We need a bare three-wheel robot car chassis for schools and college labs. They run whole rooms of these robots, often all day, and their own technicians fix them. Each lab adds its own controller, battery and third wheel, a caster. We expect to build about 2,000 a year. It works in dry rooms on hard floors and has to turn on the spot.

It carries 1.5 kg on a flat top, controller and battery included, and does 1 m/s, getting there in about a second. It has to climb 5 mm cable covers, axle first, and nothing we fit may hang lower than 10 mm above the floor. Students command distances, so it should move in increments of 1.5 mm or finer, with no control loop to tune. The labs' packs give 12 V through a 5 A fuse. Without caster or payload it must weigh under 1.1 kg and fit a storage tray 210 mm wide, 180 mm long and 75 mm high.

The top has to sit level on the labs' swivel caster, which is 34 mm high and has four holes on 27.6 x 23 mm. Some labs use a ball caster with two holes 37.4 mm apart, or a small one with four on 11 x 11.5 mm, so take those too. Controller plates have four M3 holes, from 28 x 30 to 52 x 56 mm, all in about that proportion. A wheel or a motor must come off with ordinary screwdrivers, without unloading the top or touching the other side. Anything that wears or burns out should be a standard part that labs can buy from several places.

**Design reasoning**

**1. Loads to design for**

At the mass limits, caster aside, the robot weighs 1.5 + 1.1 = 2.6 kg, or 25.5 N. With the payload on the centre line, its worst place is right over the axle, which puts about 13 N on each drive wheel. With a rubber grip of 0.8, a wheel can also see about 10 N sideways at the floor.

- Starting: 2.6 kg at 1 m/s² takes 2.6 N, and rolling at 3% takes 0.8 N. That is 3.4 N / 2 x 34 mm = 0.06 N m a wheel.
- Climbing a 5 mm cover on a 68 mm wheel: the lever is √(34² - 29²) = 17.7 mm, so 13 N x 17.7 mm = 0.23 N m a wheel. This sizes the motor.

**2. Steppers, so that distance needs no feedback**

Geared DC motors would be lighter and draw less. But two of them never run quite alike, so they need encoders and a tuned loop, and their gears wear. A stepper turns 1.8 degrees per pulse, so the controller only has to count pulses, as long as no overload makes the motor skip.

I choose the common NEMA 17 motor, 42 mm square and 38 mm long, with 0.40 N m holding torque. I take 0.28 N m as its running torque at 300 rpm, still to be tested on 12 V. A shorter motor of 0.26 N m would run at about 0.18 N m by the same ratio, which is too little for the cable cover at that speed.

**3. Wheels straight on the motor shafts**

One turn covers π x 68 = 214 mm in 200 steps, or 1.07 mm a step. At 300 rpm that is 1.07 m/s. A 2:1 belt would halve the step, but adds pulleys, belts and wheel bearings that the targets don't call for.

The price is overhang: the wheel's middle is 28.2 mm outside the motor's face.

- Shaft, where its flat begins, 4 mm from the face: (13 x 24.2 + 10 x 34) / 10.7 mm³ = 61 MPa. Stainless 303 yields at roughly 240 MPa. In straight rolling, 13 x 24.2 / 10.7 = 29 MPa reverses every turn. Tripled for the notch at the flat's end, that is 88 MPa, against a fatigue strength of roughly 200 MPa.
- Front 625 bearing: 13 x 61.7 / 31 + 10 x 34 / 31 = 37 N, small for a bearing rated in hundreds of newtons. A hard inward push can also press the motor's wave washer, which lets the wheel move in by up to 0.35 mm.

**4. Motors under the deck, back to back**

With the motors on top, the deck would hang 33 mm below the axle and clear the floor by 1 mm. Under the deck, they clear it by 34 - 21 = 13 mm, and the top is flat. A 60 mm wheel would leave only 9 mm.

The motor faces are 108 mm apart, which leaves 32 mm between the motor backs. A motor must slide inward by its 24 mm shaft before it can drop out, so this gap is what lets one motor leave without the other.

The deck's underside is 64 mm above the floor. The 34 mm swivel caster therefore goes on 30 mm stand-offs; other casters take whatever makes 64 mm.

**5. A metal deck that is also the heat sink**

The deck is 114 x 146 x 3 mm, in aluminium 5052-H32. Its width covers the brackets with 0.5 mm to spare on each side. Its length runs from just past the motors to 3 mm beyond the farthest caster holes.

The weakest section runs lengthwise through a small hole near the edge, and keeps 30 mm of metal between that edge and the 42 mm slot. If that strip takes the whole wheel load, its stress is (13 N x 70.9 mm + 10 N x 65.5 mm) / (30 x 3² / 6) = 35 MPa, against a yield near 190 MPa. Both motors' holding torque adds 800 / (72 x 3² / 6) = 7 MPa across the 42 mm slot. Acrylic of the same thickness would craze, which starts near 10 MPa. It would also insulate the motors, each of which gives off 2 x 1.7² x 1.5 = 8.7 W.

Openings:

- Four 3.4 mm slots in an X at 47 degrees follow the proportion of the controller plates.
- The three caster patterns share one seat, about 108 mm from the axle.
- A 28.5 x 13.5 mm window between the motors passes cables.
- Four 3 mm slots and four 3 mm holes are left free for the labs' own fittings.

Laser cutting suits this many openings at 2,000 a year without a die. The bracket screws are countersunk, so the top stays flat over the motors. In plain holes, the caster's screws would stand up from it by the 2.4 mm of an M3 pan head. The ten caster holes therefore have the same 6.3 mm countersink, in which the heads of countersunk M3 screws lie flush and smaller ones lie lower.

**6. Brackets that locate themselves**

Each bracket is an angle of 2.5 mm steel DC01, as wide as the motor. At 4,000 a year one die can pierce, bend and part it from strip of that width. The two foot holes by the bend have only 1.7 mm between hole and bend, so they are drilled after bending. Two half-sheared pegs drop into a hole and a short slot in the deck and set the bracket's direction without a jig.

Through those two holes, the weakest section, the stress is (13 x 33 + 2.7 x 14 + 10 x 63) / (34.8 x 2.5² / 6) = 30 MPa, against a yield of at least 140 MPa.

**7. A coupling that makes the wheel a standard spare**

The wheel is a stock model-car wheel with a 12 mm hexagon, bought with its tyre glued on. A brass coupling joins it to the 5 mm shaft. Two M3 screws at right angles, tightened to 0.5 N m, press with about 830 N each. At a friction of 0.15 they hold 0.15 x 830 x (2.0 + 2.5 + 1.41 x 2.5 mm) = 1.0 N m, against 0.40 N m. The first screw bears on the shaft's flat as well.

**8. Wiring and supply**

At full torque and speed the motors take 2 x (8.7 W heat + 8.8 W work) = 35 W, or 2.9 A at 12 V before driver losses. Each motor has a six-way PH socket facing the caster. Its lead, about 200 mm long, is clipped to the deck and ends in a four-way XH plug for the lab's driver. No cable crosses a moving joint. The motors face opposite ways, so one direction signal is inverted.

**Making**

- Deck: laser-cut, countersunk, tumbled, anodised black.
- Brackets: stamped and bent, drilled, tumbled, powder-coated.
- Couplings: sawn from hexagon bar, turned, cross-drilled and tapped, tumbled, nickel-plated.
- Bought: motors, wheels, leads and plugs, clips, screws and nuts.

**Assembly, motors up**

1. Set each bracket's pegs in the deck and fit four M3 x 10 screws and nuts. This comes first, because the motor covers the nuts.
2. Lower the motor into the middle, slide it outward into the bracket and fit four M3 x 6 screws.
3. Plug in the lead, coil it and clip it down.
4. Start the first clamp screw into the coupling's bore, so that it slides on only over the flat. Push until the shaft meets the shoulder, tighten that screw, then fit the second.
5. Push on the wheel and fit its M4 screw.

Screws outside the motors get liquid threadlocker.

**Service**

With the robot propped up under its deck, a wheel comes off with one screw. For a motor, remove the wheel, the coupling, four screws and the plug, then slide it inward and out from below.

**Check against the brief**

| Target | Verdict |
|---|---|
| 1.5 kg payload | strength met with its centre on the centre line between axle and caster: 35 MPa in the deck, 30 MPa in the brackets, 61 MPa in the shaft; how near the axle it may lie is open |
| 1 m/s within a second | 1.07 m/s at 300 rpm; running torque to be tested |
| 5 mm cable cover | the drive wheels need 0.23 of 0.28 N m; to be tested, also with the caster following |
| 10 mm floor clearance | met: 13 mm |
| 1.5 mm increments, no tuning | met: 1.07 mm |
| 12 V, 5 A | 2.9 A worked out; to be tested with drivers |
| Running all day | up to 8.7 W a motor goes into the deck; its warmth is still to be worked out, then tested with the top covered |
| Under 1.1 kg | 0.94 kg estimated; to be weighed |
| 210 x 180 x 75 mm | met: 190 x 158.5 x 68 mm |
| Level top, three casters, controller plates | met, with stand-offs and countersunk screws to suit the caster |
| Turning on the spot | met: wheels driven separately |
| Service with screwdrivers | met for wheels and motors |
| Standard spares | NEMA 17 and the 12 mm hexagon are standard; several sellers of the 24 mm shaft and the 68 mm wheel have yet to be confirmed |

**Weak spots**

- With the load's centre on the axle line, braking can lift the caster, so heavy things belong farther back. At 1 m/s² the whole robot's centre of mass must lie at least a tenth of its height behind the axle. The labs must tell us how high their loads are before we can set a limit.
- A hard drop on one wheel can bend the 5 mm shaft. We still have to ask the labs what drop it should survive.
- Play at the pegs and foot screws may let a bracket sit up to about 0.7 degrees off straight, an estimate to be tested. If the robot veers, the deck's peg holes must fit closer.
- A spare motor needs the same 24 mm shaft, or the wheel shifts sideways.
- Changing a bracket means clearing the top, since its screws enter there.
- Before a caster is fitted, the chassis stands motors up with 1 mm under the deck at the axle. That is for a smooth bench only.

design.py (build123d, millimetres) builds the pieces and their assembly, and ends with product, the parts list, where each made piece names the folder of its shop programs. Its other words: bodies: what moves as one, the first standing still; joins: how the copies of a body hold; joints: a tree, each at 0 in the pose drawn; rolls: how it runs on the floor; cables: drawn only; order: each copy with the way it comes from, and how far; show: about six seconds of the product at work; along: threaded on before the wire is fixed; carries: the load of its use; yearly: how many are made in a year; spec: the ratings, loads, sizes and flows of such a product; drives: what moves each axis; tools: tool points with their payload.

FILE: design.py
"""Robot car chassis: an aluminium deck and two NEMA 17 steppers, each with a wheel on its shaft."""

import math

from build123d import *


# ---- Standard parts
M3, M3_PITCH, M3_CLEAR = 3, 0.5, 3.4
M4, M4_PITCH, M4_CLEAR = 4, 0.7, 4.5
PAN_HEADS = {M3: (5.6, 2.4), M4: (8, 3.1)}  # ISO 7045: diameter, height
NUT_AF, NUT_H = 5.5, 2.4  # ISO 4032 M3
FOOT_SCREW_L, CLAMP_SCREW_L = 10, 5
MOTOR_SCREW_L, WHEEL_SCREW_L, THROUGH_SCREW_L = 6, 8, 31
SUNK_HEAD_D, COUNTERSINK_D = 5.5, 6.3  # ISO 7046 M3 head and its ISO 15065 countersink, in the deck's flat face
SUNK_HEAD_H = (COUNTERSINK_D - M3) / 2
WASHER_D, WASHER_T = 9, 0.8  # captive on the wheel screw
EDGE = 0.3  # chamfer of bought parts

# ---- Deck: x across, y from the axle toward the caster seat
DECK_W, DECK_L, DECK_T, DECK_R = 114, 146, 3, 5
DECK_START = -21.5
SLOT_W, SMALL_HOLE, CASTER_HOLE = 3, 3, 4
END_HOLE_X, END_HOLE_Y = 11.3, -16.5
EDGE_HOLE_X, EDGE_HOLE_Y = 54, 99
WINDOW_W, WINDOW_L, WINDOW_R, WINDOW_Y = 28.5, 13.5, 2, -3.5
SHORT_SLOT_L, SHORT_SLOT_Y, LONG_SLOT_Y = 26, 14, 29.5
LONG_SLOT_L = 42  # it ends behind the motors, 5 short of the inner foot screws' line
CROSS_Y, CROSS_ANGLE, CROSS_FROM, CROSS_TO = 69.3, 47, 16.5, 41  # four slots in an X, for a board's screws
SIDE_SLOT_X = 49.3
SIDE_SLOT_L = 33.5  # centred on the X
# The caster seat stays empty: it has a hole pattern for each of three casters that the buyer may fit.
# Caster and stand-offs together are 64 high for a level deck: a 34 high swivel caster takes four M3 x 30 stand-offs
SEAT_Y, SWIVEL_HOLES, BALL_HOLES = 108, (27.6, 23), 37.4
MINI_Y, MINI_HOLES = 108.6, (11, 11.5)

# ---- Bracket
MOTOR_X = 54  # each motor's face, from the middle
AXLE_DROP = 30  # axle to the deck's face
BRACKET_T, BEND_R, FOOT_R, UPRIGHT_R = 2.5, 1.5, 5, 7
FOOT_L, FOOT_HOLE_X = 36, (5, 28)  # from the motor's face
FOOT_HOLE_Y = 16  # each side of the axle
PILOT_HOLE, BRACKET_HOLE = 22.5, 3.6  # take the NEMA 17 pilot and M3 screws after powder coating
# Two half-sheared pegs under the axle locate and clock the foot, in a hole and a short slot of the deck
FOOT_PEG_X, FOOT_PEG_D, FOOT_PEG_H = (11, 29), 4, 1.3
PEG_HOLE, PEG_SLOT_L = 4.5, 5  # about 0.3 of play round the powder-coated pegs

# ---- Stepper, NEMA 17: z along the shaft, 0 at the mounting face, the socket toward +y
FRAME, BOLT_SQUARE, PILOT_D, PILOT_H = 42, 31, 22, 2
FRONT_L, STACK_L, REAR_L = 7, 22, 9
CAP_CORNER_D, STACK_CORNER_D = 54, 50
CAP_BLEND, STACK_BLEND, REAR_EDGE_R = 1, 2, 0.6
MARK, MARK_PITCH, MARK_OFFSET = 0.5, 2, 3.5  # each lamination has one notch and lies a quarter turn from the last
SHAFT_D, SHAFT_OUT = 5, 24
FLAT_L, FLAT_ACROSS = 20, 4.5
SHAFT_HOLE, HEAD_BORE, HEAD_SINK = 9, 6.2, 2.5  # the through screws lie flush with the rear face
# Caps and bearings inside
POCKET_AF, CAP_FLOOR, REGISTER, SEAT_LEAD_IN = 37, 2, 1, 1
BOSS_WALL = 1.5  # round and under each counterbore of the rear cap
BEARING_D, BEARING_W, INNER_RING_D, SHIELD_D = 16, 5, 8.5, 13  # 625ZZ
SEAT_PLAY, SHIELD_RELIEF = 0.02, 0.2
WAVES, WAVE_T, WAVE_D, WAVE_BORE = 3, 0.15, 15.6, 12
WAVE_H = 0.5  # as fitted; the wave washer is 0.9 high when free, and preloads both bearings
# Stator
POLES, POLE_TEETH, TOOTH_W, TOOTH_H = 8, 6, 0.7, 0.7
BORE_D, SHOE_D, YOKE_AF, STEM_W, SLOT_MOUTH = 26, 29, 36.4, 3.6, 1.4
LINING, FLANGE_T, GUARD_H, GUARD_BORE = 0.4, 0.6, 4, 27.4
COIL_FROM, COIL_TO, COIL_BUILD, WIRE_D = 15, 17.5, 3.2, 0.35
# Rotor
ROTOR_TEETH, AIR_GAP, CORE_L, CORE_GAP, CORE_PRESS = 50, 0.1, 9, 1, 0.02
MAGNET_D, MAGNET_T, SPACER_D, SPACER_L, SLIP = 22, 2, 7.5, 3.5, 0.1
# Terminal board and its JST S6B-PH socket
BOARD_W, BOARD_T, BOARD_FROM, BOARD_TO, BOARD_ARC = 17.5, 1, 14.5, 25, 16.5
PEG_D, POST_D, PEG_RADIUS = 1.2, 2.2, 18.6
SOCKET_W, SOCKET_L, SOCKET_H, SOCKET_DEPTH = 16, 6, 5, 4.6
PH_WAYS, PH_PITCH, PIN, TAIL_L = 6, 2, 0.5, 1.8
STACK_MID = -FRONT_L - STACK_L / 2
STACK_END = -FRONT_L - STACK_L
BEARING_SEAT = CORE_GAP / 2 + CORE_L + SPACER_L  # each bearing, from the stack's middle
BOARD_Z = STACK_END - SOCKET_H
SOCKET_Z = STACK_END - SOCKET_H / 2

# ---- Coupling: z from its inner end outward
COUPLING_AT = 13.5  # from the motor's face
COUPLING_D, COUPLING_EDGE, CLAMP_Z = 11.4, 0.4, 3.2
COUPLING_L, ROUND_L, HEX_AF = 18, 10, 12  # 12 mm model-car wheel hexagon
SHAFT_BORE_D, THREAD_LEAD = 5.05, 0.3  # slides on the 5 mm NEMA 17 shaft after plating
SHAFT_BORE_L = SHAFT_OUT - COUPLING_AT  # the shaft's end seats on the bore's shoulder, 2.8 short of the wheel screw's tip
CLAMP_ANGLES = (0, 90)  # the first screw bears on the shaft's flat
ROTOR_ANGLES = (45, -45)  # left, right
HEX_CORNER_D = 2 * HEX_AF / math.sqrt(3)

# ---- Rim: z from the wheel's mid-plane outward
WHEEL_AT = 28.2  # mid-plane, from the motor's face
RIM_W, LIP_D, BARREL_BORE = 25, 54.6, 47.4
LIP_T, SEAT_D, RIDGE_D, RIDGE_Z, RIDGE_W, GROOVE_LEAN = 1.4, 51, 53, 8, 1.2, 0.15  # bead grooves
HUB_D, HUB_TOP, HUB_WEB, HUB_RECESS = 17.5, 11, 2.5, 13
HEX_DEPTH, HEX_PLAY, HEX_LEAD_IN = 5.5, 0.15, 0.5
SPOKE_PAIRS, SPOKE_W, SPOKE_GAP, SPOKE_TOP = 5, 2, 5, 10.5
DRAFT, ROOT_R, LEDGE = 1.5, 0.6, 0.3
HEX_FLOOR = COUPLING_AT + COUPLING_L - WHEEL_AT

# ---- Tyre
TYRE_D, TYRE_W, TREAD_DEPTH = 68, 25.5, 1
CROWN_W, CROWN_DROP, SHOULDER_Z, BLOCK_END_R, WALL_R = 13.7, 0.55, 10.8, 31.7, 30
CARCASS_T, BEAD_GRIP, HOLLOW_Z = 1.7, 0.55, 10.2  # the beads are stretched 2% onto the rim, and glued
PITCHES, GROOVE_W, SIPE_W = 24, 0.9, 0.8
HOOK_BLOCK = [(-1.4, 4), (-1.4, 0.5), (2.7, 0.5), (4, -3.6), (6.5, -1.2), (5.7, 4)]  # across, along
HOOK_SIPE = [(0.1, 2.7), (0.1, 1.9), (3.8, 1.9), (4.4, -1.1), (5.2, -0.9), (4.5, 2.7)]
SHOULDER_FROM, SHOULDER_SHIFT, SHOULDER_CUT = 7.2, 2.8, 1.1
C_SIPE_FROM, C_SIPE_TO, C_SIPE_SPAN, NOTCH_FROM = 8.9, 11.7, 4.6, 10.4
TREAD_ANGLES = (1, 8)  # left, right
LINER_D, LINER_BORE, LINER_W = 62, 49.8, 14  # stretched between the rim's ridges

# ---- Motor leads, about 200 long, coiled behind the motors until the drivers are fitted
LEAD_D, LEAD_PITCH, LEAD_BEND, LEAD_PINS = 1.2, 1.5, 8, (1, 3, 4, 6)
LEAD_DROP_Y, HANK_Y, LEAD_RISE, LEAD_END_X, LEAD_END_Y = 33, 44.5, 5.5, 26, 29.5
PH_W, PH_H, PH_OUT, PH_NOSE, CONTACT_GRIP = 13.8, 4.5, 2.2, (12.8, 3.5), 0.04  # JST PHR-6
XH_PITCH, XH_W, XH_L, XH_H, XH_RIB = 2.5, 12.3, 7.8, 4.1, 1.6  # JST XHP-4
CLIP_X, CLIP_L, CLIP_W, CLIP_T = 39, 8, 10, 1.2

# ---- Stance: motors up, on both tyres and the deck's far edge
AXLE_Z = TYRE_D / 2
DECK_Z = -AXLE_DROP - DECK_T
TILT = math.degrees(math.asin((AXLE_Z + DECK_Z) / (DECK_START + DECK_L)))

ON_BASE = (Align.CENTER, Align.CENTER, Align.MIN)
HANGING = (Align.CENTER, Align.CENTER, Align.MAX)


def slope(degrees):
    return math.tan(math.radians(degrees))


def polar(radius, degrees):
    return radius * math.cos(math.radians(degrees)), radius * math.sin(math.radians(degrees))


def both_sides(half):
    """A closed section from its half at positive z."""
    return [*half, *((r, -z) for r, z in reversed(half))]


# ======== Chassis

def foot_holes():
    """The eight bracket screws, on the deck."""
    return [(side * (MOTOR_X - x), way * FOOT_HOLE_Y) for side in (-1, 1) for x in FOOT_HOLE_X for way in (-1, 1)]


def deck_outline():
    with BuildSketch() as outline:
        with Locations((0, DECK_START + DECK_L / 2)):
            RectangleRounded(DECK_W, DECK_L, DECK_R)
        with Locations((0, WINDOW_Y)):
            RectangleRounded(WINDOW_W, WINDOW_L, WINDOW_R, mode=Mode.SUBTRACT)
        for length, y in ((SHORT_SLOT_L, SHORT_SLOT_Y), (LONG_SLOT_L, LONG_SLOT_Y)):
            with Locations((0, y)):
                SlotOverall(length, SLOT_W, mode=Mode.SUBTRACT)
        with Locations((0, CROSS_Y)):
            for angle in (CROSS_ANGLE, -CROSS_ANGLE):
                with PolarLocations((CROSS_FROM + CROSS_TO) / 2, 2, angle):
                    SlotCenterToCenter(CROSS_TO - CROSS_FROM, M3_CLEAR, mode=Mode.SUBTRACT)
            with GridLocations(2 * SIDE_SLOT_X, 0, 2, 1):
                SlotOverall(SIDE_SLOT_L, SLOT_W, rotation=90, mode=Mode.SUBTRACT)
        for d, y, across, along in (
            (SMALL_HOLE, END_HOLE_Y, 2 * END_HOLE_X, 0),
            (SMALL_HOLE, EDGE_HOLE_Y, 2 * EDGE_HOLE_X, 0),
            (SMALL_HOLE, MINI_Y, *MINI_HOLES),
            (CASTER_HOLE, SEAT_Y, *SWIVEL_HOLES),
            (CASTER_HOLE, SEAT_Y, BALL_HOLES, 0),
        ):
            with Locations((0, y)), GridLocations(across, along, 2, 2 if along else 1):
                Circle(d / 2, mode=Mode.SUBTRACT)
        with Locations(*foot_holes()):
            Circle(M3_CLEAR / 2, mode=Mode.SUBTRACT)
        with GridLocations(2 * (MOTOR_X - FOOT_PEG_X[0]), 0, 2, 1):
            Circle(PEG_HOLE / 2, mode=Mode.SUBTRACT)
        with GridLocations(2 * (MOTOR_X - FOOT_PEG_X[1]), 0, 2, 1):
            SlotOverall(PEG_SLOT_L, PEG_HOLE, mode=Mode.SUBTRACT)
    return outline.sketch


def make_deck():
    with BuildPart() as deck:
        extrude(deck_outline(), amount=DECK_T)
        # The screw heads lie flush in the flat face, which clears the floor and carries the payload
        with Locations(*(Location((x, y, 0), (180, 0, 0)) for x, y in foot_holes())):
            CounterSinkHole(M3_CLEAR / 2, COUNTERSINK_D / 2, counter_sink_angle=90)
        # So do the caster's, up to M3: the same 90 degree countersink in all ten holes
        for y, across, along in ((MINI_Y, *MINI_HOLES), (SEAT_Y, *SWIVEL_HOLES), (SEAT_Y, BALL_HOLES, 0)):
            with Locations((0, y, 0)), GridLocations(across, along, 2, 2 if along else 1):
                Cone(COUNTERSINK_D / 2, 0, COUNTERSINK_D / 2, align=ON_BASE, mode=Mode.SUBTRACT)
    return deck.part


def make_bracket():
    """The foot lies on z = 0 toward -x; the motor bears on x = 0."""
    top = AXLE_DROP + FRAME / 2
    with BuildPart() as bracket:
        with BuildSketch(Plane.XZ) as section:
            Polygon((-FOOT_L, 0), (BRACKET_T, 0), (BRACKET_T, top), (0, top), (0, BRACKET_T), (-FOOT_L, BRACKET_T), align=None)
            fillet(section.vertices().sort_by_distance((BRACKET_T, 0, 0))[0], BEND_R + BRACKET_T)
            fillet(section.vertices().sort_by_distance((0, BRACKET_T, 0))[0], BEND_R)
        extrude(amount=FRAME / 2, both=True)
        fillet(bracket.edges().filter_by(Axis.Z).group_by(Axis.X)[0], FOOT_R)
        fillet(bracket.edges().filter_by(Axis.X).group_by(Axis.Z)[-1], UPRIGHT_R)
        with BuildSketch(Plane.YZ):
            with Locations((0, AXLE_DROP)):
                Circle(PILOT_HOLE / 2)
                with GridLocations(BOLT_SQUARE, BOLT_SQUARE, 2, 2):
                    Circle(BRACKET_HOLE / 2)
        extrude(amount=BRACKET_T, mode=Mode.SUBTRACT)
        with Locations(*((-x, way * FOOT_HOLE_Y, BRACKET_T) for x in FOOT_HOLE_X for way in (-1, 1))):
            Hole(BRACKET_HOLE / 2, BRACKET_T)
        # Each peg leaves a pit above it; the die's roll at its tip is the lead-in
        with Locations(*((-x, 0, 0) for x in FOOT_PEG_X)):
            Cylinder(FOOT_PEG_D / 2, FOOT_PEG_H, align=HANGING)
            with Locations((0, 0, BRACKET_T)):
                Cylinder(FOOT_PEG_D / 2, FOOT_PEG_H, align=HANGING, mode=Mode.SUBTRACT)
        fillet(bracket.edges().group_by(Axis.Z)[0], EDGE)
    return bracket.part


# ======== Coupling

def make_coupling():
    clear = HEX_CORNER_D / 2 + 0.5
    with BuildPart() as coupling:
        with BuildSketch():
            RegularPolygon(HEX_AF / 2, 6, major_radius=False)
        extrude(amount=COUPLING_L)
        with BuildSketch(Plane.XZ):
            Polygon(
                (SHAFT_BORE_D / 2 + COUPLING_EDGE, 0), (COUPLING_D / 2 - COUPLING_EDGE, 0), (COUPLING_D / 2, COUPLING_EDGE),
                (COUPLING_D / 2, ROUND_L), (clear, ROUND_L + clear - COUPLING_D / 2),
                (clear, COUPLING_L - clear + COUPLING_D / 2), (COUPLING_D / 2, COUPLING_L),
                (M4 / 2 + THREAD_LEAD, COUPLING_L), (M4 / 2, COUPLING_L - THREAD_LEAD),
                (M4 / 2, SHAFT_BORE_L), (SHAFT_BORE_D / 2, SHAFT_BORE_L), (SHAFT_BORE_D / 2, COUPLING_EDGE),
                align=None,
            )
        revolve(axis=Axis.Z, mode=Mode.INTERSECT)
        with Locations(*(clamp_place(angle, 0) for angle in CLAMP_ANGLES)):
            Cylinder(M3 / 2, HEX_AF, align=ON_BASE, mode=Mode.SUBTRACT)
    return coupling.part


def clamp_place(angle, radius):
    """On the coupling, with z along a clamp screw."""
    return Rot(0, 0, angle) * Location((radius, 0, CLAMP_Z), (0, 90, 0))


# ======== Wheel: a stock model-car wheel, bought with its tyre on, and drawn in its parts

def make_rim():
    half, seat, lip, ridge, bore, hub = RIM_W / 2, SEAT_D / 2, LIP_D / 2, RIDGE_D / 2, BARREL_BORE / 2, HUB_D / 2
    lean, hub_end, web_top = slope(DRAFT), HEX_FLOOR - HEX_DEPTH, HEX_FLOOR + HUB_WEB
    waist, recess_floor = bore - lean * (half + HEX_FLOOR), HUB_RECESS / 2 - lean * (HUB_TOP - web_top)
    with BuildPart() as rim:
        with BuildSketch(Plane.XZ) as section:
            # Barrel: a lip and a ridge at each side hold the tyre's bead
            outside = both_sides([
                (lip, half), (lip, half - LIP_T), (seat, half - LIP_T - GROOVE_LEAN),
                (seat, RIDGE_Z + RIDGE_W / 2 + GROOVE_LEAN), (ridge, RIDGE_Z + RIDGE_W / 2),
                (ridge, RIDGE_Z - RIDGE_W / 2), (seat, RIDGE_Z - RIDGE_W / 2 - GROOVE_LEAN),
            ])
            # Disc and hub, recessed for the wheel screw
            Polygon(
                *outside, (bore, -half), (waist, HEX_FLOOR), (hub, HEX_FLOOR), (hub - lean * HEX_DEPTH, hub_end),
                (M4_CLEAR / 2, hub_end), (M4_CLEAR / 2, web_top), (recess_floor, web_top), (HUB_RECESS / 2, HUB_TOP),
                (hub - LEDGE, HUB_TOP), (hub, SPOKE_TOP), (waist + LEDGE, SPOKE_TOP), (waist + LEDGE + lean * (half - SPOKE_TOP), half),
                align=None,
            )
            fillet([v for v in section.vertices() if math.isclose(v.X, seat) or math.isclose(v.X, recess_floor)], ROOT_R)
        revolve(axis=Axis.Z)
        # The windows leave five pairs of spokes
        with BuildSketch(Plane.XY.offset(SPOKE_TOP)) as windows:
            Circle(waist - LEDGE / 3)
            Circle(hub + LEDGE / 3, mode=Mode.SUBTRACT)
            with PolarLocations(seat / 2, SPOKE_PAIRS), GridLocations(0, SPOKE_GAP, 1, 2):
                Rectangle(seat, SPOKE_W, mode=Mode.SUBTRACT)
            fillet(windows.vertices(), ROOT_R + LEDGE)
        extrude(amount=HEX_FLOOR - SPOKE_TOP, taper=DRAFT, mode=Mode.SUBTRACT)
        # Socket for the coupling's hexagon, with draft and a lead-in
        for z, play in ((HEX_FLOOR, 0), (hub_end + HEX_LEAD_IN, 0.1), (hub_end, 2 * HEX_LEAD_IN)):
            with BuildSketch(Plane.XY.offset(z)):
                RegularPolygon((HEX_AF + HEX_PLAY + play) / 2, 6, major_radius=False)
        loft(ruled=True, mode=Mode.SUBTRACT)
    return rim.part


def tread_pitch():
    """One pitch of the tread, x across and y along: two hooks and two shoulder blocks, each with its sipes."""
    length, reach = math.pi * (TYRE_D - 2 * CROWN_DROP) / PITCHES - GROOVE_W, TYRE_W / 2 + 1
    with BuildSketch() as half:
        Polygon(*HOOK_BLOCK, align=None)
        Polygon(*HOOK_SIPE, align=None, mode=Mode.SUBTRACT)
        with Locations((0, SHOULDER_SHIFT)):
            Polygon(
                (SHOULDER_FROM, length / 2 - SHOULDER_CUT), (SHOULDER_FROM, SHOULDER_CUT - length / 2), (SHOULDER_FROM + SHOULDER_CUT, -length / 2),
                (reach, -length / 2), (reach, length / 2), (SHOULDER_FROM + SHOULDER_CUT, length / 2),
                align=None,
            )
            with Locations((C_SIPE_FROM, 0)):
                Rectangle(SIPE_W, C_SIPE_SPAN + SIPE_W, mode=Mode.SUBTRACT)
            with Locations(((C_SIPE_FROM + C_SIPE_TO) / 2, 0)), GridLocations(0, C_SIPE_SPAN, 1, 2):
                Rectangle(C_SIPE_TO - C_SIPE_FROM, SIPE_W, mode=Mode.SUBTRACT)
            with Locations((NOTCH_FROM, 0)):
                Rectangle(reach, SIPE_W, align=(Align.MIN, Align.CENTER), mode=Mode.SUBTRACT)
    with BuildSketch() as pitch:
        with PolarLocations(0, 2):
            add(half.sketch)
    return pitch.sketch


def make_tyre():
    crown, side, flat, lip = TYRE_D / 2, TYRE_W / 2, CROWN_W / 2, LIP_D / 2
    floor, bead, lip_back = crown - TREAD_DEPTH, SEAT_D / 2 - BEAD_GRIP, RIM_W / 2 - LIP_T
    inside, bead_back = floor - CARCASS_T, RIDGE_Z + RIDGE_W / 2 + GROOVE_LEAN
    with BuildPart() as blocks:
        with BuildSketch(Plane.XZ.rotated((0, 0, -30))):
            with BuildLine():
                fall = TangentArc((crown, flat), (crown - CROWN_DROP, SHOULDER_Z), tangent=(0, 1))
                TangentArc(fall @ 1, (BLOCK_END_R, side), tangent=fall % 1)
                Polyline((BLOCK_END_R, side), (BLOCK_END_R - TREAD_DEPTH, side - CROWN_DROP), (floor - CARCASS_T / 2, flat))
                mirror(about=Plane.XZ)
                for radius in (crown, floor - CARCASS_T / 2):
                    Line((radius, -flat), (radius, flat))
            make_face()
        revolve(axis=Axis.Z, revolution_arc=60)
        with BuildSketch(Plane((lip, 0, 0), x_dir=(0, 0, 1), z_dir=(1, 0, 0))):
            add(tread_pitch())
        extrude(amount=crown, mode=Mode.INTERSECT)
    with BuildPart() as tyre:
        with BuildSketch(Plane.XZ):
            with BuildLine():
                fall = TangentArc((floor, flat), (floor - CROWN_DROP, SHOULDER_Z - 0.8 * TREAD_DEPTH), tangent=(0, 1))
                TangentArc(fall @ 1, (WALL_R, side), tangent=fall % 1)
                # Side wall, and the bead that lies between the rim's lip and ridge
                Polyline((WALL_R, side), (lip + 2 * GROOVE_LEAN, RIM_W / 2), (lip + GROOVE_LEAN, lip_back), (bead, lip_back - 2 * GROOVE_LEAN),
                         (bead, bead_back), (lip, bead_back), (WALL_R, HOLLOW_Z))
                TangentArc((inside, flat), (WALL_R, HOLLOW_Z), tangent=(0, 1))
                mirror(about=Plane.XZ)
                for radius in (floor, inside):
                    Line((radius, -flat), (radius, flat))
            make_face()
        revolve(axis=Axis.Z)
        with PolarLocations(0, PITCHES, 180 / PITCHES):
            add(blocks.part)
    return tyre.part


def make_liner():
    with BuildPart() as liner:
        with BuildSketch():
            Circle(LINER_D / 2)
            Circle(LINER_BORE / 2, mode=Mode.SUBTRACT)
        extrude(amount=LINER_W / 2, both=True)
    return liner.part


# ======== Stepper: bought as one unit, and drawn in its parts

def bolt_square():
    return GridLocations(BOLT_SQUARE, BOLT_SQUARE, 2, 2)


def frame_outline(corner_d, blend):
    with BuildSketch() as outline:
        Rectangle(FRAME, FRAME)
        Circle(corner_d / 2, mode=Mode.INTERSECT)
        fillet(outline.vertices(), blend)
    return outline.sketch


def octagon(across_flats):
    with BuildSketch() as outline:
        RegularPolygon(across_flats / 2, POLES, major_radius=False, rotation=180 / POLES)
    return outline.sketch


def winding_slots(inset):
    """The slots between the poles, inside a lining of that thickness."""
    with BuildSketch() as slots:
        add(octagon(YOKE_AF - 2 * inset))
        Circle(SHOE_D / 2 + inset, mode=Mode.SUBTRACT)
        with PolarLocations(YOKE_AF / 2, POLES):
            Rectangle(YOKE_AF / 2, STEM_W + 2 * inset, mode=Mode.SUBTRACT)
        with PolarLocations(SHOE_D / 2, POLES, 180 / POLES):
            Rectangle(SHOE_D - BORE_D + 1, SLOT_MOUTH)
    return slots.sketch


def cap_blank(length, seat_depth, pilot=False):
    """An end cap with z = 0 on the stack: a pocket for the coil ends, and a bearing boss that registers in the bore."""
    with BuildPart() as cap:
        extrude(frame_outline(CAP_CORNER_D, CAP_BLEND), amount=length)
        if pilot:
            chamfer(cap.edges().group_by(Axis.Z)[-1], EDGE)
        else:
            fillet(cap.edges().group_by(Axis.Z)[-1], REAR_EDGE_R)
        extrude(octagon(POCKET_AF), amount=length - CAP_FLOOR, mode=Mode.SUBTRACT)
        with Locations((0, 0, -REGISTER)):
            Cylinder(BORE_D / 2 - SEAT_PLAY, length, align=ON_BASE)
            Cone(BEARING_D / 2 + REGISTER + SEAT_LEAD_IN, BEARING_D / 2, REGISTER + SEAT_LEAD_IN, align=ON_BASE, mode=Mode.SUBTRACT)
        if pilot:
            with Locations((0, 0, length)):
                Cylinder(PILOT_D / 2, PILOT_H, align=ON_BASE)
            chamfer(cap.edges().group_by(Axis.Z)[-1], EDGE)
        Cylinder((BEARING_D + SEAT_PLAY) / 2, seat_depth, align=ON_BASE, mode=Mode.SUBTRACT)
        Cylinder(SHIELD_D / 2, seat_depth + SHIELD_RELIEF, align=ON_BASE, mode=Mode.SUBTRACT)
        Hole(SHAFT_HOLE / 2)
    return cap.part


def make_front_cap():
    """z = 0 on the stack."""
    with BuildPart() as cap:
        add(cap_blank(FRONT_L, BEARING_SEAT + BEARING_W - STACK_L / 2, pilot=True))
        with bolt_square():
            Hole(M3 / 2)
    return cap.part


def make_rear_cap():
    """z = 0 on the stack, +z to the rear."""
    notch = SOCKET_H + BOARD_T + 2 * SLIP
    with BuildPart() as cap:
        add(cap_blank(REAR_L, BEARING_SEAT + BEARING_W + WAVE_H - STACK_L / 2))
        with Locations((0, BOARD_FROM, 0)):
            Box(BOARD_W + 4 * SLIP, FRAME, notch, align=(Align.CENTER, Align.MIN, Align.MIN), mode=Mode.SUBTRACT)
        with Locations((0, POCKET_AF / 2, notch)):  # hood over the socket
            Box(SOCKET_W, BOARD_TO - POCKET_AF / 2, CAP_FLOOR, align=(Align.CENTER, Align.MIN, Align.MIN))
        with Locations((0, 0, REAR_L - CAP_FLOOR)), bolt_square():  # a boss in the pocket backs each counterbore
            Cylinder(HEAD_BORE / 2 + BOSS_WALL, HEAD_SINK + BOSS_WALL - CAP_FLOOR, align=HANGING)
        with Locations((0, 0, REAR_L)), bolt_square():
            CounterBoreHole(M3_CLEAR / 2, HEAD_BORE / 2, HEAD_SINK)
    return cap.part


def make_stator_stack():
    """Eight poles of six teeth. z = 0 in the middle."""
    step = 360 / ROTOR_TEETH
    gaps = [360 / POLES * pole + step * (k - (POLE_TEETH - 2) / 2) for pole in range(POLES) for k in range(POLE_TEETH - 1)]
    with BuildPart() as stack:
        with BuildSketch():
            add(frame_outline(STACK_CORNER_D, STACK_BLEND))
            Circle(BORE_D / 2, mode=Mode.SUBTRACT)
            add(winding_slots(0), mode=Mode.SUBTRACT)
            with Locations(*(Rot(0, 0, angle) * Pos(BORE_D / 2, 0) for angle in gaps)):
                Rectangle(2 * TOOTH_H, math.pi * BORE_D / ROTOR_TEETH - TOOTH_W, mode=Mode.SUBTRACT)
            with bolt_square():
                Circle(M3_CLEAR / 2, mode=Mode.SUBTRACT)
        extrude(amount=STACK_L / 2, both=True)
        rows = [(0, MARK_OFFSET, MARK_PITCH * k - STACK_L / 2) for k in range(STACK_L // MARK_PITCH + 1)]
        with PolarLocations(FRAME / 2, 4), Locations(*rows):
            Box(MARK, MARK, MARK, mode=Mode.SUBTRACT)
    return stack.part


def make_front_insulator():
    """Lines half of each slot, and guards the coil ends inside and out. z = 0 on the stack's end."""
    with BuildPart() as insulator:
        with BuildSketch():
            add(winding_slots(0))
            Circle(SHOE_D / 2, mode=Mode.SUBTRACT)
            add(winding_slots(LINING), mode=Mode.SUBTRACT)
        extrude(amount=-STACK_L / 2)
        with BuildSketch():
            add(octagon(YOKE_AF + LINING))
            Circle(GUARD_BORE / 2, mode=Mode.SUBTRACT)
            add(winding_slots(LINING), mode=Mode.SUBTRACT)
        extrude(amount=GUARD_H)
        with BuildSketch(Plane.XY.offset(FLANGE_T)):
            add(octagon(YOKE_AF - 2 * LINING))
            Circle(SHOE_D / 2 + LINING, mode=Mode.SUBTRACT)
        extrude(amount=GUARD_H, mode=Mode.SUBTRACT)
    return insulator.part


def peg_places():
    return [polar(PEG_RADIUS, 90 + way * 180 / POLES) for way in (-1, 1)]


def make_rear_insulator():
    """The same, with two posts for the terminal board."""
    with BuildPart() as insulator:
        add(make_front_insulator())
        with Locations(*peg_places()):
            Cylinder(POST_D / 2, SOCKET_H, align=ON_BASE)
            Cylinder(PEG_D / 2, SOCKET_H + BOARD_T + SLIP, align=ON_BASE)
    return insulator.part


def make_coil():
    """On the pole at +x; z = 0 in the stack's middle."""
    width, length = STEM_W + 2 * LINING, STACK_L + 2 * FLANGE_T
    with BuildPart() as coil:
        with BuildSketch(Plane.YZ.offset(COIL_FROM)):
            RectangleRounded(width + 2 * COIL_BUILD, length + 2 * COIL_BUILD, COIL_BUILD)
            Rectangle(width, length, mode=Mode.SUBTRACT)
        extrude(amount=COIL_TO - COIL_FROM)
    return coil.part


def make_terminal_board():
    """z = 0 on the side that carries the socket."""
    with BuildPart() as board:
        with BuildSketch():
            with Locations((0, (BOARD_FROM + BOARD_TO) / 2)):
                Rectangle(BOARD_W, BOARD_TO - BOARD_FROM)
            Circle(BOARD_ARC, mode=Mode.SUBTRACT)
            with Locations(*peg_places()):
                Circle(PEG_D / 2, mode=Mode.SUBTRACT)
        extrude(amount=-BOARD_T)
    return board.part


def plug_nose(play):
    """The PH plug's section in its socket, with the key that keeps it from going in upside down."""
    width, height = PH_NOSE
    with BuildSketch() as nose:
        Rectangle(width + play, height + play)
        Rectangle(width / 2 + play, PH_H / 2 + play, align=(Align.CENTER, Align.MIN))
    return nose.sketch


def contacts(count, pitch):
    return GridLocations(pitch, 0, count, 1)


def make_socket():
    """z = 0 at its mouth, +z outward. Its tails are soldered to the board, and the windings to them."""
    with BuildPart() as socket:
        Box(SOCKET_W, SOCKET_H, SOCKET_L, align=HANGING)
        extrude(plug_nose(SLIP), amount=-SOCKET_DEPTH, mode=Mode.SUBTRACT)
        with Locations((0, 0, -SOCKET_DEPTH)), contacts(PH_WAYS, PH_PITCH):
            Box(PIN, PIN, SOCKET_DEPTH - 1, align=ON_BASE)
        with Locations((0, (PIN - SOCKET_H) / 2, -SOCKET_L)), contacts(PH_WAYS, PH_PITCH):
            Box(PIN, PIN, TAIL_L, align=HANGING)
    return socket.part


def make_shaft():
    """z = 0 at the motor's face."""
    with BuildPart() as shaft:
        with Locations((0, 0, SHAFT_OUT)):
            Cylinder(SHAFT_D / 2, SHAFT_OUT - STACK_MID + BEARING_SEAT + BEARING_W, align=HANGING)
        chamfer(shaft.edges().filter_by(GeomType.CIRCLE), EDGE)
        with Locations((FLAT_ACROSS - SHAFT_D / 2, 0, SHAFT_OUT)):
            Box(SHAFT_D, SHAFT_D, FLAT_L, align=(Align.MIN, Align.CENTER, Align.MAX), mode=Mode.SUBTRACT)
    return shaft.part


def make_rotor_core():
    """50 teeth; z = 0 on the face that holds the magnet."""
    radius = BORE_D / 2 - AIR_GAP
    with BuildPart() as core:
        with BuildSketch():
            Circle(radius)
            with PolarLocations(radius, ROTOR_TEETH):
                Rectangle(2 * TOOTH_H, 2 * math.pi * radius / ROTOR_TEETH - TOOTH_W, mode=Mode.SUBTRACT)
            Circle((SHAFT_D - CORE_PRESS) / 2, mode=Mode.SUBTRACT)
        extrude(amount=CORE_L)
        Cylinder(MAGNET_D / 2 + SLIP, (MAGNET_T - CORE_GAP) / 2, align=ON_BASE, mode=Mode.SUBTRACT)
    return core.part


def ring(outside, bore, height, edge=0):
    with BuildPart() as part:
        Cylinder(outside / 2, height, align=ON_BASE)
        Hole(bore / 2)
        if edge:
            chamfer(part.edges().filter_by(GeomType.CIRCLE), edge)
    return part.part


def make_magnet():
    return ring(MAGNET_D, SHAFT_D + SLIP, MAGNET_T)


def make_spacer():
    return ring(SPACER_D, SHAFT_D + SLIP, SPACER_L)


def make_inner_ring():
    return ring(INNER_RING_D, SHAFT_D, BEARING_W, EDGE)


def make_outer_ring():
    with BuildPart() as outer:
        add(ring(BEARING_D, SHIELD_D, BEARING_W, EDGE))
        with Locations((0, 0, EDGE)):
            add(ring(SHIELD_D, INNER_RING_D + SLIP, BEARING_W - 2 * EDGE))
    return outer.part


def make_wave_washer():
    """Pressed to its fitted height: its waves bear in turn on the rear bearing's outer ring and on the cap."""
    sections = 12
    with BuildPart() as wave:
        for k in range(sections + 1):
            lift = (WAVE_H - WAVE_T) * math.sin(math.pi * k / sections) ** 2
            with BuildSketch(Plane.XZ.rotated((0, 0, 360 / WAVES * k / sections))), Locations((WAVE_BORE / 2, lift)):
                Rectangle((WAVE_D - WAVE_BORE) / 2, WAVE_T, align=Align.MIN)
        loft()
    with BuildPart() as washer:
        with PolarLocations(0, WAVES):
            add(wave.part)
    return washer.part


# ======== Plugs and fasteners

def make_motor_plug():
    """z = 0 at the socket's mouth."""
    with BuildPart() as plug:
        extrude(plug_nose(0), amount=-SOCKET_DEPTH)
        Box(PH_W, PH_H, PH_OUT, align=ON_BASE)
        with contacts(PH_WAYS, PH_PITCH):
            Box(PIN - CONTACT_GRIP, PIN - CONTACT_GRIP, SOCKET_DEPTH, align=HANGING, mode=Mode.SUBTRACT)
        with Locations((0, 0, PH_OUT)), contacts(PH_WAYS, PH_PITCH):
            Box(LEAD_PITCH, LEAD_PITCH, 1, align=HANGING, mode=Mode.SUBTRACT)
    return plug.part


def make_driver_plug():
    """z = 0 where the leads enter, +z toward the driver; two ribs key it."""
    with BuildPart() as plug:
        Box(XH_W, XH_H, XH_L, align=ON_BASE)
        with Locations((0, XH_H / 2, 0)), contacts(2, 3 * XH_PITCH):
            Box(1, 2 * XH_RIB, XH_L - 1, align=ON_BASE)
        with Locations((0, 0, XH_L)), contacts(4, XH_PITCH):
            Box(1, 1, XH_L / 2, align=HANGING, mode=Mode.SUBTRACT)
        with contacts(4, XH_PITCH):
            Box(LEAD_PITCH, LEAD_PITCH, 1, align=ON_BASE, mode=Mode.SUBTRACT)
    return plug.part


def cross_recess(d, top):
    with BuildPart() as recess:
        for z, span in ((top, d), (top - d / 2, d / 3)):
            with BuildSketch(Plane.XY.offset(z)):
                Rectangle(span, d / 5)
                Rectangle(d / 5, span)
        loft()
    return recess.part


def make_lead_clip():
    """Self-adhesive; two layers of leads pass along x under its finger."""
    with BuildPart() as clip:
        Box(CLIP_L, CLIP_W, 2 * (CLIP_T + LEAD_D), align=ON_BASE)
        fillet(clip.edges().filter_by(Axis.X).group_by(Axis.Z)[-1], CLIP_T / 2)
        with Locations((0, 1.5 * CLIP_T, CLIP_T)):
            Box(CLIP_L, CLIP_W, 2 * LEAD_D, align=ON_BASE, mode=Mode.SUBTRACT)
    return clip.part


def make_pan_screw(d, length):
    head, height = PAN_HEADS[d]
    with BuildPart() as screw:
        with BuildSketch(Plane.XZ):
            with BuildLine():
                side = Polyline((0, height), (0, -length), (0.38 * d, -length), (d / 2, 0.12 * d - length), (d / 2, 0), (head / 2, 0), (head / 2, height / 3))
                crown = Line((0, height), (d / 5, height))
                TangentArc(crown @ 1, side @ 1, tangent=(1, 0))
            make_face()
        revolve(axis=Axis.Z)
        add(cross_recess(d, height), mode=Mode.SUBTRACT)
    return screw.part


def make_foot_screw():
    """z = 0 on top of its countersunk head."""
    with BuildPart() as screw:
        Cylinder(M3 / 2, FOOT_SCREW_L, align=HANGING)
        chamfer(screw.edges().group_by(Axis.Z)[0], EDGE)
        Cone(M3 / 2, COUNTERSINK_D / 2, SUNK_HEAD_H, align=HANGING)
        Cylinder(SUNK_HEAD_D / 2, FOOT_SCREW_L, align=HANGING, mode=Mode.INTERSECT)
        add(cross_recess(M3, 0), mode=Mode.SUBTRACT)
    return screw.part


def make_nut():
    with BuildPart() as nut:
        Cylinder(NUT_AF / math.sqrt(3) + 0.05, NUT_H, align=ON_BASE)
        chamfer(nut.edges().filter_by(GeomType.CIRCLE), 0.4)
        with BuildSketch():
            RegularPolygon(NUT_AF / 2, 6, major_radius=False, rotation=30)
        extrude(amount=NUT_H, mode=Mode.INTERSECT)
        Hole(M3 / 2)
    return nut.part


def make_wheel_screw():
    """z = 0 under its captive washer."""
    with BuildPart() as screw:
        Cylinder(WASHER_D / 2, WASHER_T, align=ON_BASE)
        with Locations((0, 0, WASHER_T)):
            add(make_pan_screw(M4, WHEEL_SCREW_L))
    return screw.part

# ======== Places: each list holds the left one, then the right one

CHASSIS = Location((0, 0, AXLE_Z), (-TILT, 0, 0))  # the middle of the axle
FLIP = Rot(0, 180, 0)
SIDES = (-1, 1)
BRACKETS = [CHASSIS * Location((side * MOTOR_X, 0, -AXLE_DROP), (0, 0, 90 - 90 * side)) for side in SIDES]
MOTORS = [CHASSIS * Location((side * MOTOR_X, 0, 0), (0, 90 * side, 0)) for side in SIDES]
STACKS = [motor * Pos(0, 0, STACK_MID) for motor in MOTORS]
REARS = [motor * Pos(0, 0, STACK_END) * FLIP for motor in MOTORS]
SOCKETS = [motor * Location((0, BOARD_TO, SOCKET_Z), (-90, 0, 180)) for motor in MOTORS]
ROTORS = [motor * Rot(0, 0, angle) for motor, angle in zip(MOTORS, ROTOR_ANGLES)]
# Front and rear half of each rotor: the rear core stands half a tooth on
ROTOR_ENDS = [rotor * Pos(0, 0, STACK_MID) * end for rotor in ROTORS for end in (Pos(), FLIP * Rot(0, 0, 180 / ROTOR_TEETH))]
COUPLINGS = [rotor * Pos(0, 0, COUPLING_AT) for rotor in ROTORS]
WHEELS = [rotor * Pos(0, 0, WHEEL_AT) for rotor in ROTORS]
DRIVER_PLUGS = [CHASSIS * Plane((side * LEAD_END_X, LEAD_END_Y, XH_H / 2 - AXLE_DROP), x_dir=(1, 0, 0), z_dir=(0, -1, 0)).location for side in SIDES]
CORNERS = bolt_square().local_locations
CLAMP_TIPS = (FLAT_ACROSS - SHAFT_D / 2, SHAFT_D / 2)

if __name__ == "__main__":
    bracket, coupling, rim, tyre, liner = make_bracket(), make_coupling(), make_rim(), make_tyre(), make_liner()
    front_cap, rear_cap, stack, coil = make_front_cap(), make_rear_cap(), make_stator_stack(), make_coil()
    front_insulator, rear_insulator, board, socket = make_front_insulator(), make_rear_insulator(), make_terminal_board(), make_socket()
    shaft, core, magnet, spacer = make_shaft(), make_rotor_core(), make_magnet(), make_spacer()
    inner_ring, outer_ring, wave_washer = make_inner_ring(), make_outer_ring(), make_wave_washer()
    motor_plug, driver_plug, clip = make_motor_plug(), make_driver_plug(), make_lead_clip()
    foot_screw, nut, wheel_screw = make_foot_screw(), make_nut(), make_wheel_screw()
    motor_screw, clamp_screw, through_screw = (make_pan_screw(M3, length) for length in (MOTOR_SCREW_L, CLAMP_SCREW_L, THROUGH_SCREW_L))
    assembly = Compound(children=[
        CHASSIS * Pos(0, 0, DECK_Z) * make_deck(),  # Deck-1
        *[at * bracket for at in BRACKETS],  # Bracket
        *[CHASSIS * Pos(x, y, DECK_Z) * FLIP * foot_screw for x, y in foot_holes()],  # Foot screw
        *[CHASSIS * Pos(x, y, BRACKET_T - AXLE_DROP) * nut for x, y in foot_holes()],  # Foot nut
        *[at * corner * Pos(0, 0, BRACKET_T) * motor_screw for at in MOTORS for corner in CORNERS],  # Motor screw
        *[at * Pos(0, 0, -FRONT_L) * front_cap for at in MOTORS],  # Front cap
        *[at * turned * stack for at, turned in zip(STACKS, (Pos(), FLIP))],  # Stator stack
        *[at * Pos(0, 0, -FRONT_L) * front_insulator for at in MOTORS],  # Front insulator
        *[at * rear_insulator for at in REARS],  # Rear insulator
        *[at * Rot(0, 0, 360 / POLES * pole) * coil for at in STACKS for pole in range(POLES)],  # Coil
        *[at * Pos(0, 0, BOARD_Z) * board for at in MOTORS],  # Terminal board
        *[at * socket for at in SOCKETS],  # Socket
        *[at * rear_cap for at in REARS],  # Rear cap
        *[at * corner * Pos(0, 0, REAR_L - HEAD_SINK) * through_screw for at in REARS for corner in CORNERS],  # Through screw
        *[at * FLIP * Pos(0, 0, BEARING_SEAT + BEARING_W) * wave_washer for at in STACKS],  # Wave washer
        *[at * Pos(0, 0, BEARING_SEAT) * outer_ring for at in ROTOR_ENDS],  # Bearing outer ring
        *[at * Pos(0, 0, BEARING_SEAT) * inner_ring for at in ROTOR_ENDS],  # Bearing inner ring
        *[at * shaft for at in ROTORS],  # Shaft
        *[at * Pos(0, 0, CORE_GAP / 2) * core for at in ROTOR_ENDS],  # Rotor core
        *[at * Pos(0, 0, STACK_MID - MAGNET_T / 2) * magnet for at in ROTORS],  # Magnet
        *[at * Pos(0, 0, CORE_GAP / 2 + CORE_L) * spacer for at in ROTOR_ENDS],  # Rotor spacer
        *[at * coupling for at in COUPLINGS],  # Coupling
        *[at * clamp_place(angle, tip + CLAMP_SCREW_L) * clamp_screw for at in COUPLINGS for angle, tip in zip(CLAMP_ANGLES, CLAMP_TIPS)],  # Clamp screw
        *[at * rim for at in WHEELS],  # Rim
        *[at * liner for at in WHEELS],  # Liner
        *[at * Rot(0, 0, angle) * tyre for at, angle in zip(WHEELS, TREAD_ANGLES)],  # Tyre
        *[at * Pos(0, 0, HEX_FLOOR + HUB_WEB) * wheel_screw for at in WHEELS],  # Wheel screw
        *[at * motor_plug for at in SOCKETS],  # Motor plug
        *[at * driver_plug for at in DRIVER_PLUGS],  # Driver plug
        *[CHASSIS * Pos(side * CLIP_X, LEAD_DROP_Y + 1.5 * LEAD_PITCH, -AXLE_DROP) * clip for side in SIDES],  # Lead clip
    ])


# ======== Product

STEPPER = "stepper motor NEMA 17, 42 x 38, 1.8 deg, 0.40 N m, 2 phases of 1.7 A and 1.5 ohm"
WHEEL = f"model-car wheel {TYRE_D} x {TYRE_W}, {HEX_AF} mm hexagon, with glued rubber tyre and foam liner"
WAYS = {-1: "left", 1: "right"}


def stepper_part(material, finish, grams, **more):
    return {"bought": STEPPER, "material": material, "finish": finish, "grams": grams, **more}


def wheel_part(material, finish, grams, **more):
    return {"bought": WHEEL, "material": material, "finish": finish, "grams": grams, **more}


def screw_of(name, grams, d, pitch, length, head=0):
    thread = {"male": True, "d": d, "pitch": pitch, "from": [0, 0, -head], "to": [0, 0, -length]}
    return {"bought": name, "material": "cold-heading steel C10C", "finish": "nickel", "grams": grams, "threads": [thread]}


def copies(side, name, count=1):
    """The copies of a piece on one side, of which there are count."""
    return [f"{name}-{count * (side > 0) + k + 1}" for k in range(count)]


def one(side, name):
    return copies(side, name)[0]


def point(place, x=0, y=0, z=0):
    return list((place * Pos(x, y, z)).position)


def way(place, x=0, y=0, z=0):
    return list((place * Pos(x, y, z)).position - place.position)


def rotor(side):
    kinds = {"Shaft": 1, "Rotor core": 2, "Magnet": 1, "Rotor spacer": 2, "Bearing inner ring": 2}
    return [copy for name, count in kinds.items() for copy in copies(side, name, count)]


def wheel(side):
    return [one(side, name) for name in ("Coupling", "Rim", "Liner", "Tyre", "Wheel screw")] + copies(side, "Clamp screw", 2)


def leads(side):
    """Four leads from the motor's plug down to the deck, twice through the clip, and out under the hank to the driver's plug."""
    found, x, inner, outer = [], MOTOR_X + SOCKET_Z, CLIP_X - CLIP_L / 2, CLIP_X + CLIP_L / 2
    bottom, middle, top = (LEAD_D * (layer + 0.5) - AXLE_DROP for layer in range(3))
    colours = ("black", "green", "red", "blue")[::-side]  # pin 1 is lowest on the left, highest on the right
    for k, (pin, colour) in enumerate(zip(LEAD_PINS, colours)):
        z, y, end = PH_PITCH * (pin - 3.5), LEAD_DROP_Y + k * LEAD_PITCH, LEAD_END_X + XH_PITCH * (k - 1.5)
        bend, loop = y - BOARD_TO - PH_OUT, HANK_Y - y
        route = [
            ((x, BOARD_TO + PH_OUT, z), (0, 1, 0)),
            ((x, y, z - bend), (0, 0, -1)),
            ((x, y, top + LEAD_BEND), (0, 0, -1)),
            ((x + LEAD_BEND, y, top), (1, 0, 0)),
        ]
        for high, low in ((top, middle), (middle, bottom)):
            route += [
                ((inner, y, high), (1, 0, 0)),
                ((outer, y, high), (1, 0, 0)),
                ((outer + loop, HANK_Y, high), (0, 1, 0)),
                ((outer, HANK_Y + loop, high), (-1, 0, 0)),
                ((inner, HANK_Y + loop, low), (-1, 0, 0)),
                ((inner - loop, HANK_Y, low), (0, -1, 0)),
            ]
        route += [((end, LEAD_END_Y + LEAD_RISE, bottom), (0, -1, 0)), ((end, LEAD_END_Y, XH_H / 2 - AXLE_DROP), (0, -1, 0))]
        through = [["chassis", point(CHASSIS, side * at[0], *at[1:]), way(CHASSIS, side * to[0], *to[1:])] for at, to in route]
        found.append({"d": LEAD_D, "finish": f"{colour} plastic", "through": through})
    return found


def windings(side):
    """In the rear cap: the wire of each phase runs from its pad through every second coil, and back to its other pad."""
    place, radius, top = REARS[side > 0], (COIL_FROM + COIL_TO) / 2, FLANGE_T + COIL_BUILD
    pads = [(PH_PITCH * (3.5 - pin), COIL_TO, SOCKET_H - PIN) for pin in LEAD_PINS]

    def wire(start, end, height, pad=None):
        sense, count = math.copysign(1, end - start), max(2, round(abs(end - start) / 30))
        angles = [start + (end - start) * k / count for k in range(count + 1)]
        spots = [(*polar(radius, start), top), *((*polar(radius, a), height) for a in angles[1:-1]), pad or (*polar(radius, end), top)]
        return {"d": WIRE_D, "finish": "copper", "through": [["chassis", point(place, *at), way(place, *polar(sense, a + 90))] for at, a in zip(spots, angles)]}

    found, pole = [], 360 / POLES
    for first, height, (last_pad, first_pad) in ((2 * pole, top + 0.4, pads[:2]), (3 * pole, top + 0.8, pads[2:])):
        coils = [first + 2 * pole * k for k in range(POLES // 2)]
        found += [wire(a, b, height) for a, b in zip(coils, coils[1:])]
        for start, pad in ((first + 10, first_pad), (coils[-1] - 360, last_pad)):
            found.append(wire(start, math.degrees(math.atan2(pad[1], pad[0])), height, pad))
    return found


def motor_steps(side):
    """The stepper, as its supplier puts it together."""
    front, rear, name = way(CHASSIS, side), way(CHASSIS, -side), WAYS[side]

    def put(names, along, travel):
        return {"put": names, "from": along, "travel": travel}

    ends = list(zip((front, rear), *(copies(side, kind, 2) for kind in ("Rotor core", "Rotor spacer", "Bearing inner ring", "Bearing outer ring"))))
    return [
        {"group": f"{name} rotor", "steps": [
            {"put": [one(side, "Shaft")]},
            put([one(side, "Magnet")], rear, 25),
            *(put(part, along, 45) for along, core, spacer, *bearing in ends for part in ([core], [spacer], bearing)),
        ]},
        {"group": f"{name} motor", "steps": [
            # The insulators are pushed into the stack, and the coils are then wound on its poles
            {"put": [one(side, kind) for kind in ("Stator stack", "Front insulator", "Rear insulator")] + copies(side, "Coil", POLES)},
            put([one(side, "Terminal board")], rear, 10),
            put([one(side, "Socket")], way(CHASSIS, y=1), 10),
            put([one(side, "Front cap")], front, 20),
            put([f"@{name} rotor"], rear, 65),
            put([one(side, "Wave washer")], rear, 10),
            put([one(side, "Rear cap")], rear, 20),
            put(copies(side, "Through screw", 4), rear, 35),
        ]},
    ]


def steps(side):
    out = way(CHASSIS, side)
    up, keyed = way(CHASSIS, z=1), f"{WAYS[side]} coupling"
    first, second = ({"put": [screw], "from": way(COUPLINGS[side > 0], *polar(1, angle)), "travel": 10}
                     for screw, angle in zip(copies(side, "Clamp screw", 2), CLAMP_ANGLES))
    return [
        {"put": [one(side, "Bracket")], "from": up, "travel": 20},
        {"put": copies(side, "Foot screw", 4), "from": way(CHASSIS, z=-1), "travel": 15},
        {"put": copies(side, "Foot nut", 4), "from": up, "travel": 10},
        *motor_steps(side),
        {"put": [f"@{WAYS[side]} motor"], "path": [way(CHASSIS, -side * (SHAFT_OUT + 1)), way(CHASSIS, z=60), way(CHASSIS, side * 110)]},
        {"put": copies(side, "Motor screw", 4), "from": out, "travel": 15},
        # Both plugs come crimped on one lead, which is plugged in, coiled and slid under the clip
        {"put": [one(side, "Motor plug")], "from": way(CHASSIS, y=1), "travel": 15},
        {"put": [one(side, "Lead clip")], "from": up, "travel": 15},
        {"put": [one(side, "Driver plug")], "from": up, "travel": 15},
        # The first clamp screw is started into the bore, so that its tip keys the coupling to the flat as it slides home
        {"group": keyed, "steps": [{"put": [one(side, "Coupling")]}, first]},
        {"put": ["@" + keyed], "from": out, "travel": 20},
        second,
        {"put": [one(side, kind) for kind in ("Rim", "Liner", "Tyre")], "from": out, "travel": 30},
        {"put": [one(side, "Wheel screw")], "from": out, "travel": 20},
    ]


product = {
    "name": "Stepper robot car chassis",
    "yearly": 2000,
    "pieces": {
        "Deck": {"folder": "deck", "material": "aluminium 5052-H32", "finish": "#2b2c2e anodised"},
        "Bracket": {"folder": "bracket", "material": "steel DC01", "finish": "black paint"},
        "Coupling": {"folder": "coupling", "material": "brass C360", "finish": "nickel"},
        # The rim is moulded black, and only the edge of each lip is painted
        "Rim": wheel_part("PA6-GF30", "silver paint", 18.5, inside="black plastic"),
        "Tyre": wheel_part("rubber NR", "black rubber", 20),
        "Liner": wheel_part("foam", "dark grey foam", 1),
        "Front cap": stepper_part("aluminium A380", "black paint", 17, threads=[
            {"male": False, "d": M3, "pitch": M3_PITCH, "from": point(at, z=FRONT_L), "to": point(at)} for at in CORNERS]),
        "Rear cap": stepper_part("aluminium A380", "black paint", 20),
        "Stator stack": stepper_part("electrical steel M400-50A", "#2e2e30 paint", 120),
        "Front insulator": stepper_part("PA6", "white plastic", 1.5),
        "Rear insulator": stepper_part("PA6", "white plastic", 1.5),
        "Coil": stepper_part("copper", "copper", 3),
        "Terminal board": stepper_part("FR4", "green plastic", 0.3),
        "Socket": stepper_part("PA6", "white plastic", 0.4),
        "Through screw": stepper_part("bolt steel 23MnB4", "zinc steel", 2),
        "Wave washer": stepper_part("spring steel", "blackened steel", 0.1),
        "Bearing outer ring": stepper_part("bearing steel 100Cr6", "steel", 3.5),
        "Bearing inner ring": stepper_part("bearing steel 100Cr6", "steel", 1.4),
        "Shaft": stepper_part("stainless steel 303", "stainless steel", 9),
        "Rotor core": stepper_part("electrical steel M400-50A", "steel", 31),
        "Magnet": stepper_part("neodymium", "nickel", 5.4),
        "Rotor spacer": stepper_part("PA6", "white plastic", 0.1),
        "Motor plug": {"bought": "plug JST PHR-6, 2 A, crimped on 24 AWG leads", "material": "PA6", "finish": "white plastic", "grams": 1},
        "Driver plug": {"bought": "plug JST XHP-4, 3 A, crimped on 24 AWG leads", "material": "PA6", "finish": "white plastic", "grams": 1},
        "Lead clip": {"bought": "self-adhesive flat cable clip 10 x 8", "material": "PA6", "finish": "black plastic", "grams": 0.3},
        # The screws run free, with a drop of liquid threadlocker, and all are tightened to 0.5 N m: about 830 N on M3 and 620 N on M4
        "Foot screw": screw_of(f"countersunk screw M3x{FOOT_SCREW_L}, ISO 7046", 0.6, M3, M3_PITCH, FOOT_SCREW_L, SUNK_HEAD_H),
        "Foot nut": {"bought": "ISO4032 M3", "finish": "blackened steel"},
        "Motor screw": screw_of(f"pan head screw M3x{MOTOR_SCREW_L}, ISO 7045", 0.7, M3, M3_PITCH, MOTOR_SCREW_L),
        "Clamp screw": screw_of(f"pan head screw M3x{CLAMP_SCREW_L}, ISO 7045", 0.6, M3, M3_PITCH, CLAMP_SCREW_L),
        "Wheel screw": screw_of(f"pan head screw M4x{WHEEL_SCREW_L} and captive washer, ISO 10644", 2, M4, M4_PITCH, WHEEL_SCREW_L - WASHER_T),
    },
    "bodies": {"chassis": ["Deck-1"], **{f"{WAYS[side]} wheel": rotor(side) + wheel(side) for side in SIDES}},
    "joins": [join for side in SIDES for join in (
        *([core, one(side, "Shaft"), "press"] for core in copies(side, "Rotor core", 2)),
        [one(side, "Socket"), one(side, "Terminal board"), "solder"],
        [one(side, "Motor plug"), one(side, "Socket"), "press"],  # held by its sprung contacts, and pulled off by hand
        [one(side, "Driver plug"), "Deck-1", "rests"],  # it hangs on its clipped leads until it is plugged in
        [one(side, "Lead clip"), "Deck-1", "glue"],
        [one(side, "Tyre"), one(side, "Rim"), "glue"],  # cyanoacrylate in both bead grooves, by the wheel's supplier
    )],
    "joints": [
        {"name": f"{WAYS[side]} wheel", "type": "hinge", "on": "chassis", "moves": f"{WAYS[side]} wheel", "at": point(at), "axis": [-1, 0, 0]}
        for side, at in zip(SIDES, MOTORS)
    ],
    # Direct drive: 200 steps and 214 mm a turn; 300 rpm is 1.07 m/s, and 0.28 N m is 8 N at the tread
    "drives": [
        {"joint": f"{WAYS[side]} wheel", "by": [one(side, "Stator stack"), copies(side, "Rotor core", 2)[0]], "rated": 0.28, "peak": 0.4, "speed": 1800}
        for side in SIDES
    ],
    # In use it is turned over, and the payload lies on the deck's flat face, between axle and caster
    "tools": [{"on": "Deck-1", "at": point(CHASSIS, y=CROSS_Y, z=DECK_Z), "payload_kg": 1.5}],
    # Motors up, as it is sold, the same load bends the deck the other way over nearly the same span
    "carries": [{"on": ["Deck-1"], "newtons": 15}],
    "rolls": {"along": [0, 1, 0], "wheels": [[f"{WAYS[side]} wheel", one(side, "Tyre")] for side in SIDES]},
    # Supply: none on board. The buyer's 12 V pack (5 A fuse, main switch as the stop) feeds two step-and-direction drivers.
    # Each driver gives 1.7 A a phase through its XH plug, four 24 AWG leads and the PH plug to the motor's terminal board:
    # phase A on pins 1 and 3 (black, green), phase B on pins 4 and 6 (red, blue). No brake, encoder, sensor or fan.
    # The drivers halve the current at rest; the brackets lead the motors' heat, 8.7 W each at most, into the metal deck.
    "cables": [cable for side in SIDES for cable in leads(side) + windings(side)],
    "order": [{"put": ["Deck-1"]}, *steps(-1), *steps(1)],
    "show": [
        {"move": {"roll": -math.pi * TYRE_D}, "seconds": 2},  # one turn of both wheels, 200 steps
        {"move": {"roll": math.pi * TYRE_D / 2}, "seconds": 2.5},
        {"move": {"roll": 0}, "seconds": 1.5},
    ],
    "spec": {
        "grams": 860,
        "size": [2 * (MOTOR_X + WHEEL_AT) + TYRE_W, DECK_START + DECK_L + TYRE_D / 2, TYRE_D],
        "volts": 12,
        "loads": [{"joint": f"{WAYS[side]} wheel", "newton_metres": 0.4} for side in SIDES],
        "mates": [["Bracket-1", "NEMA 17"], ["Bracket-2", "NEMA 17"]],
    },
}
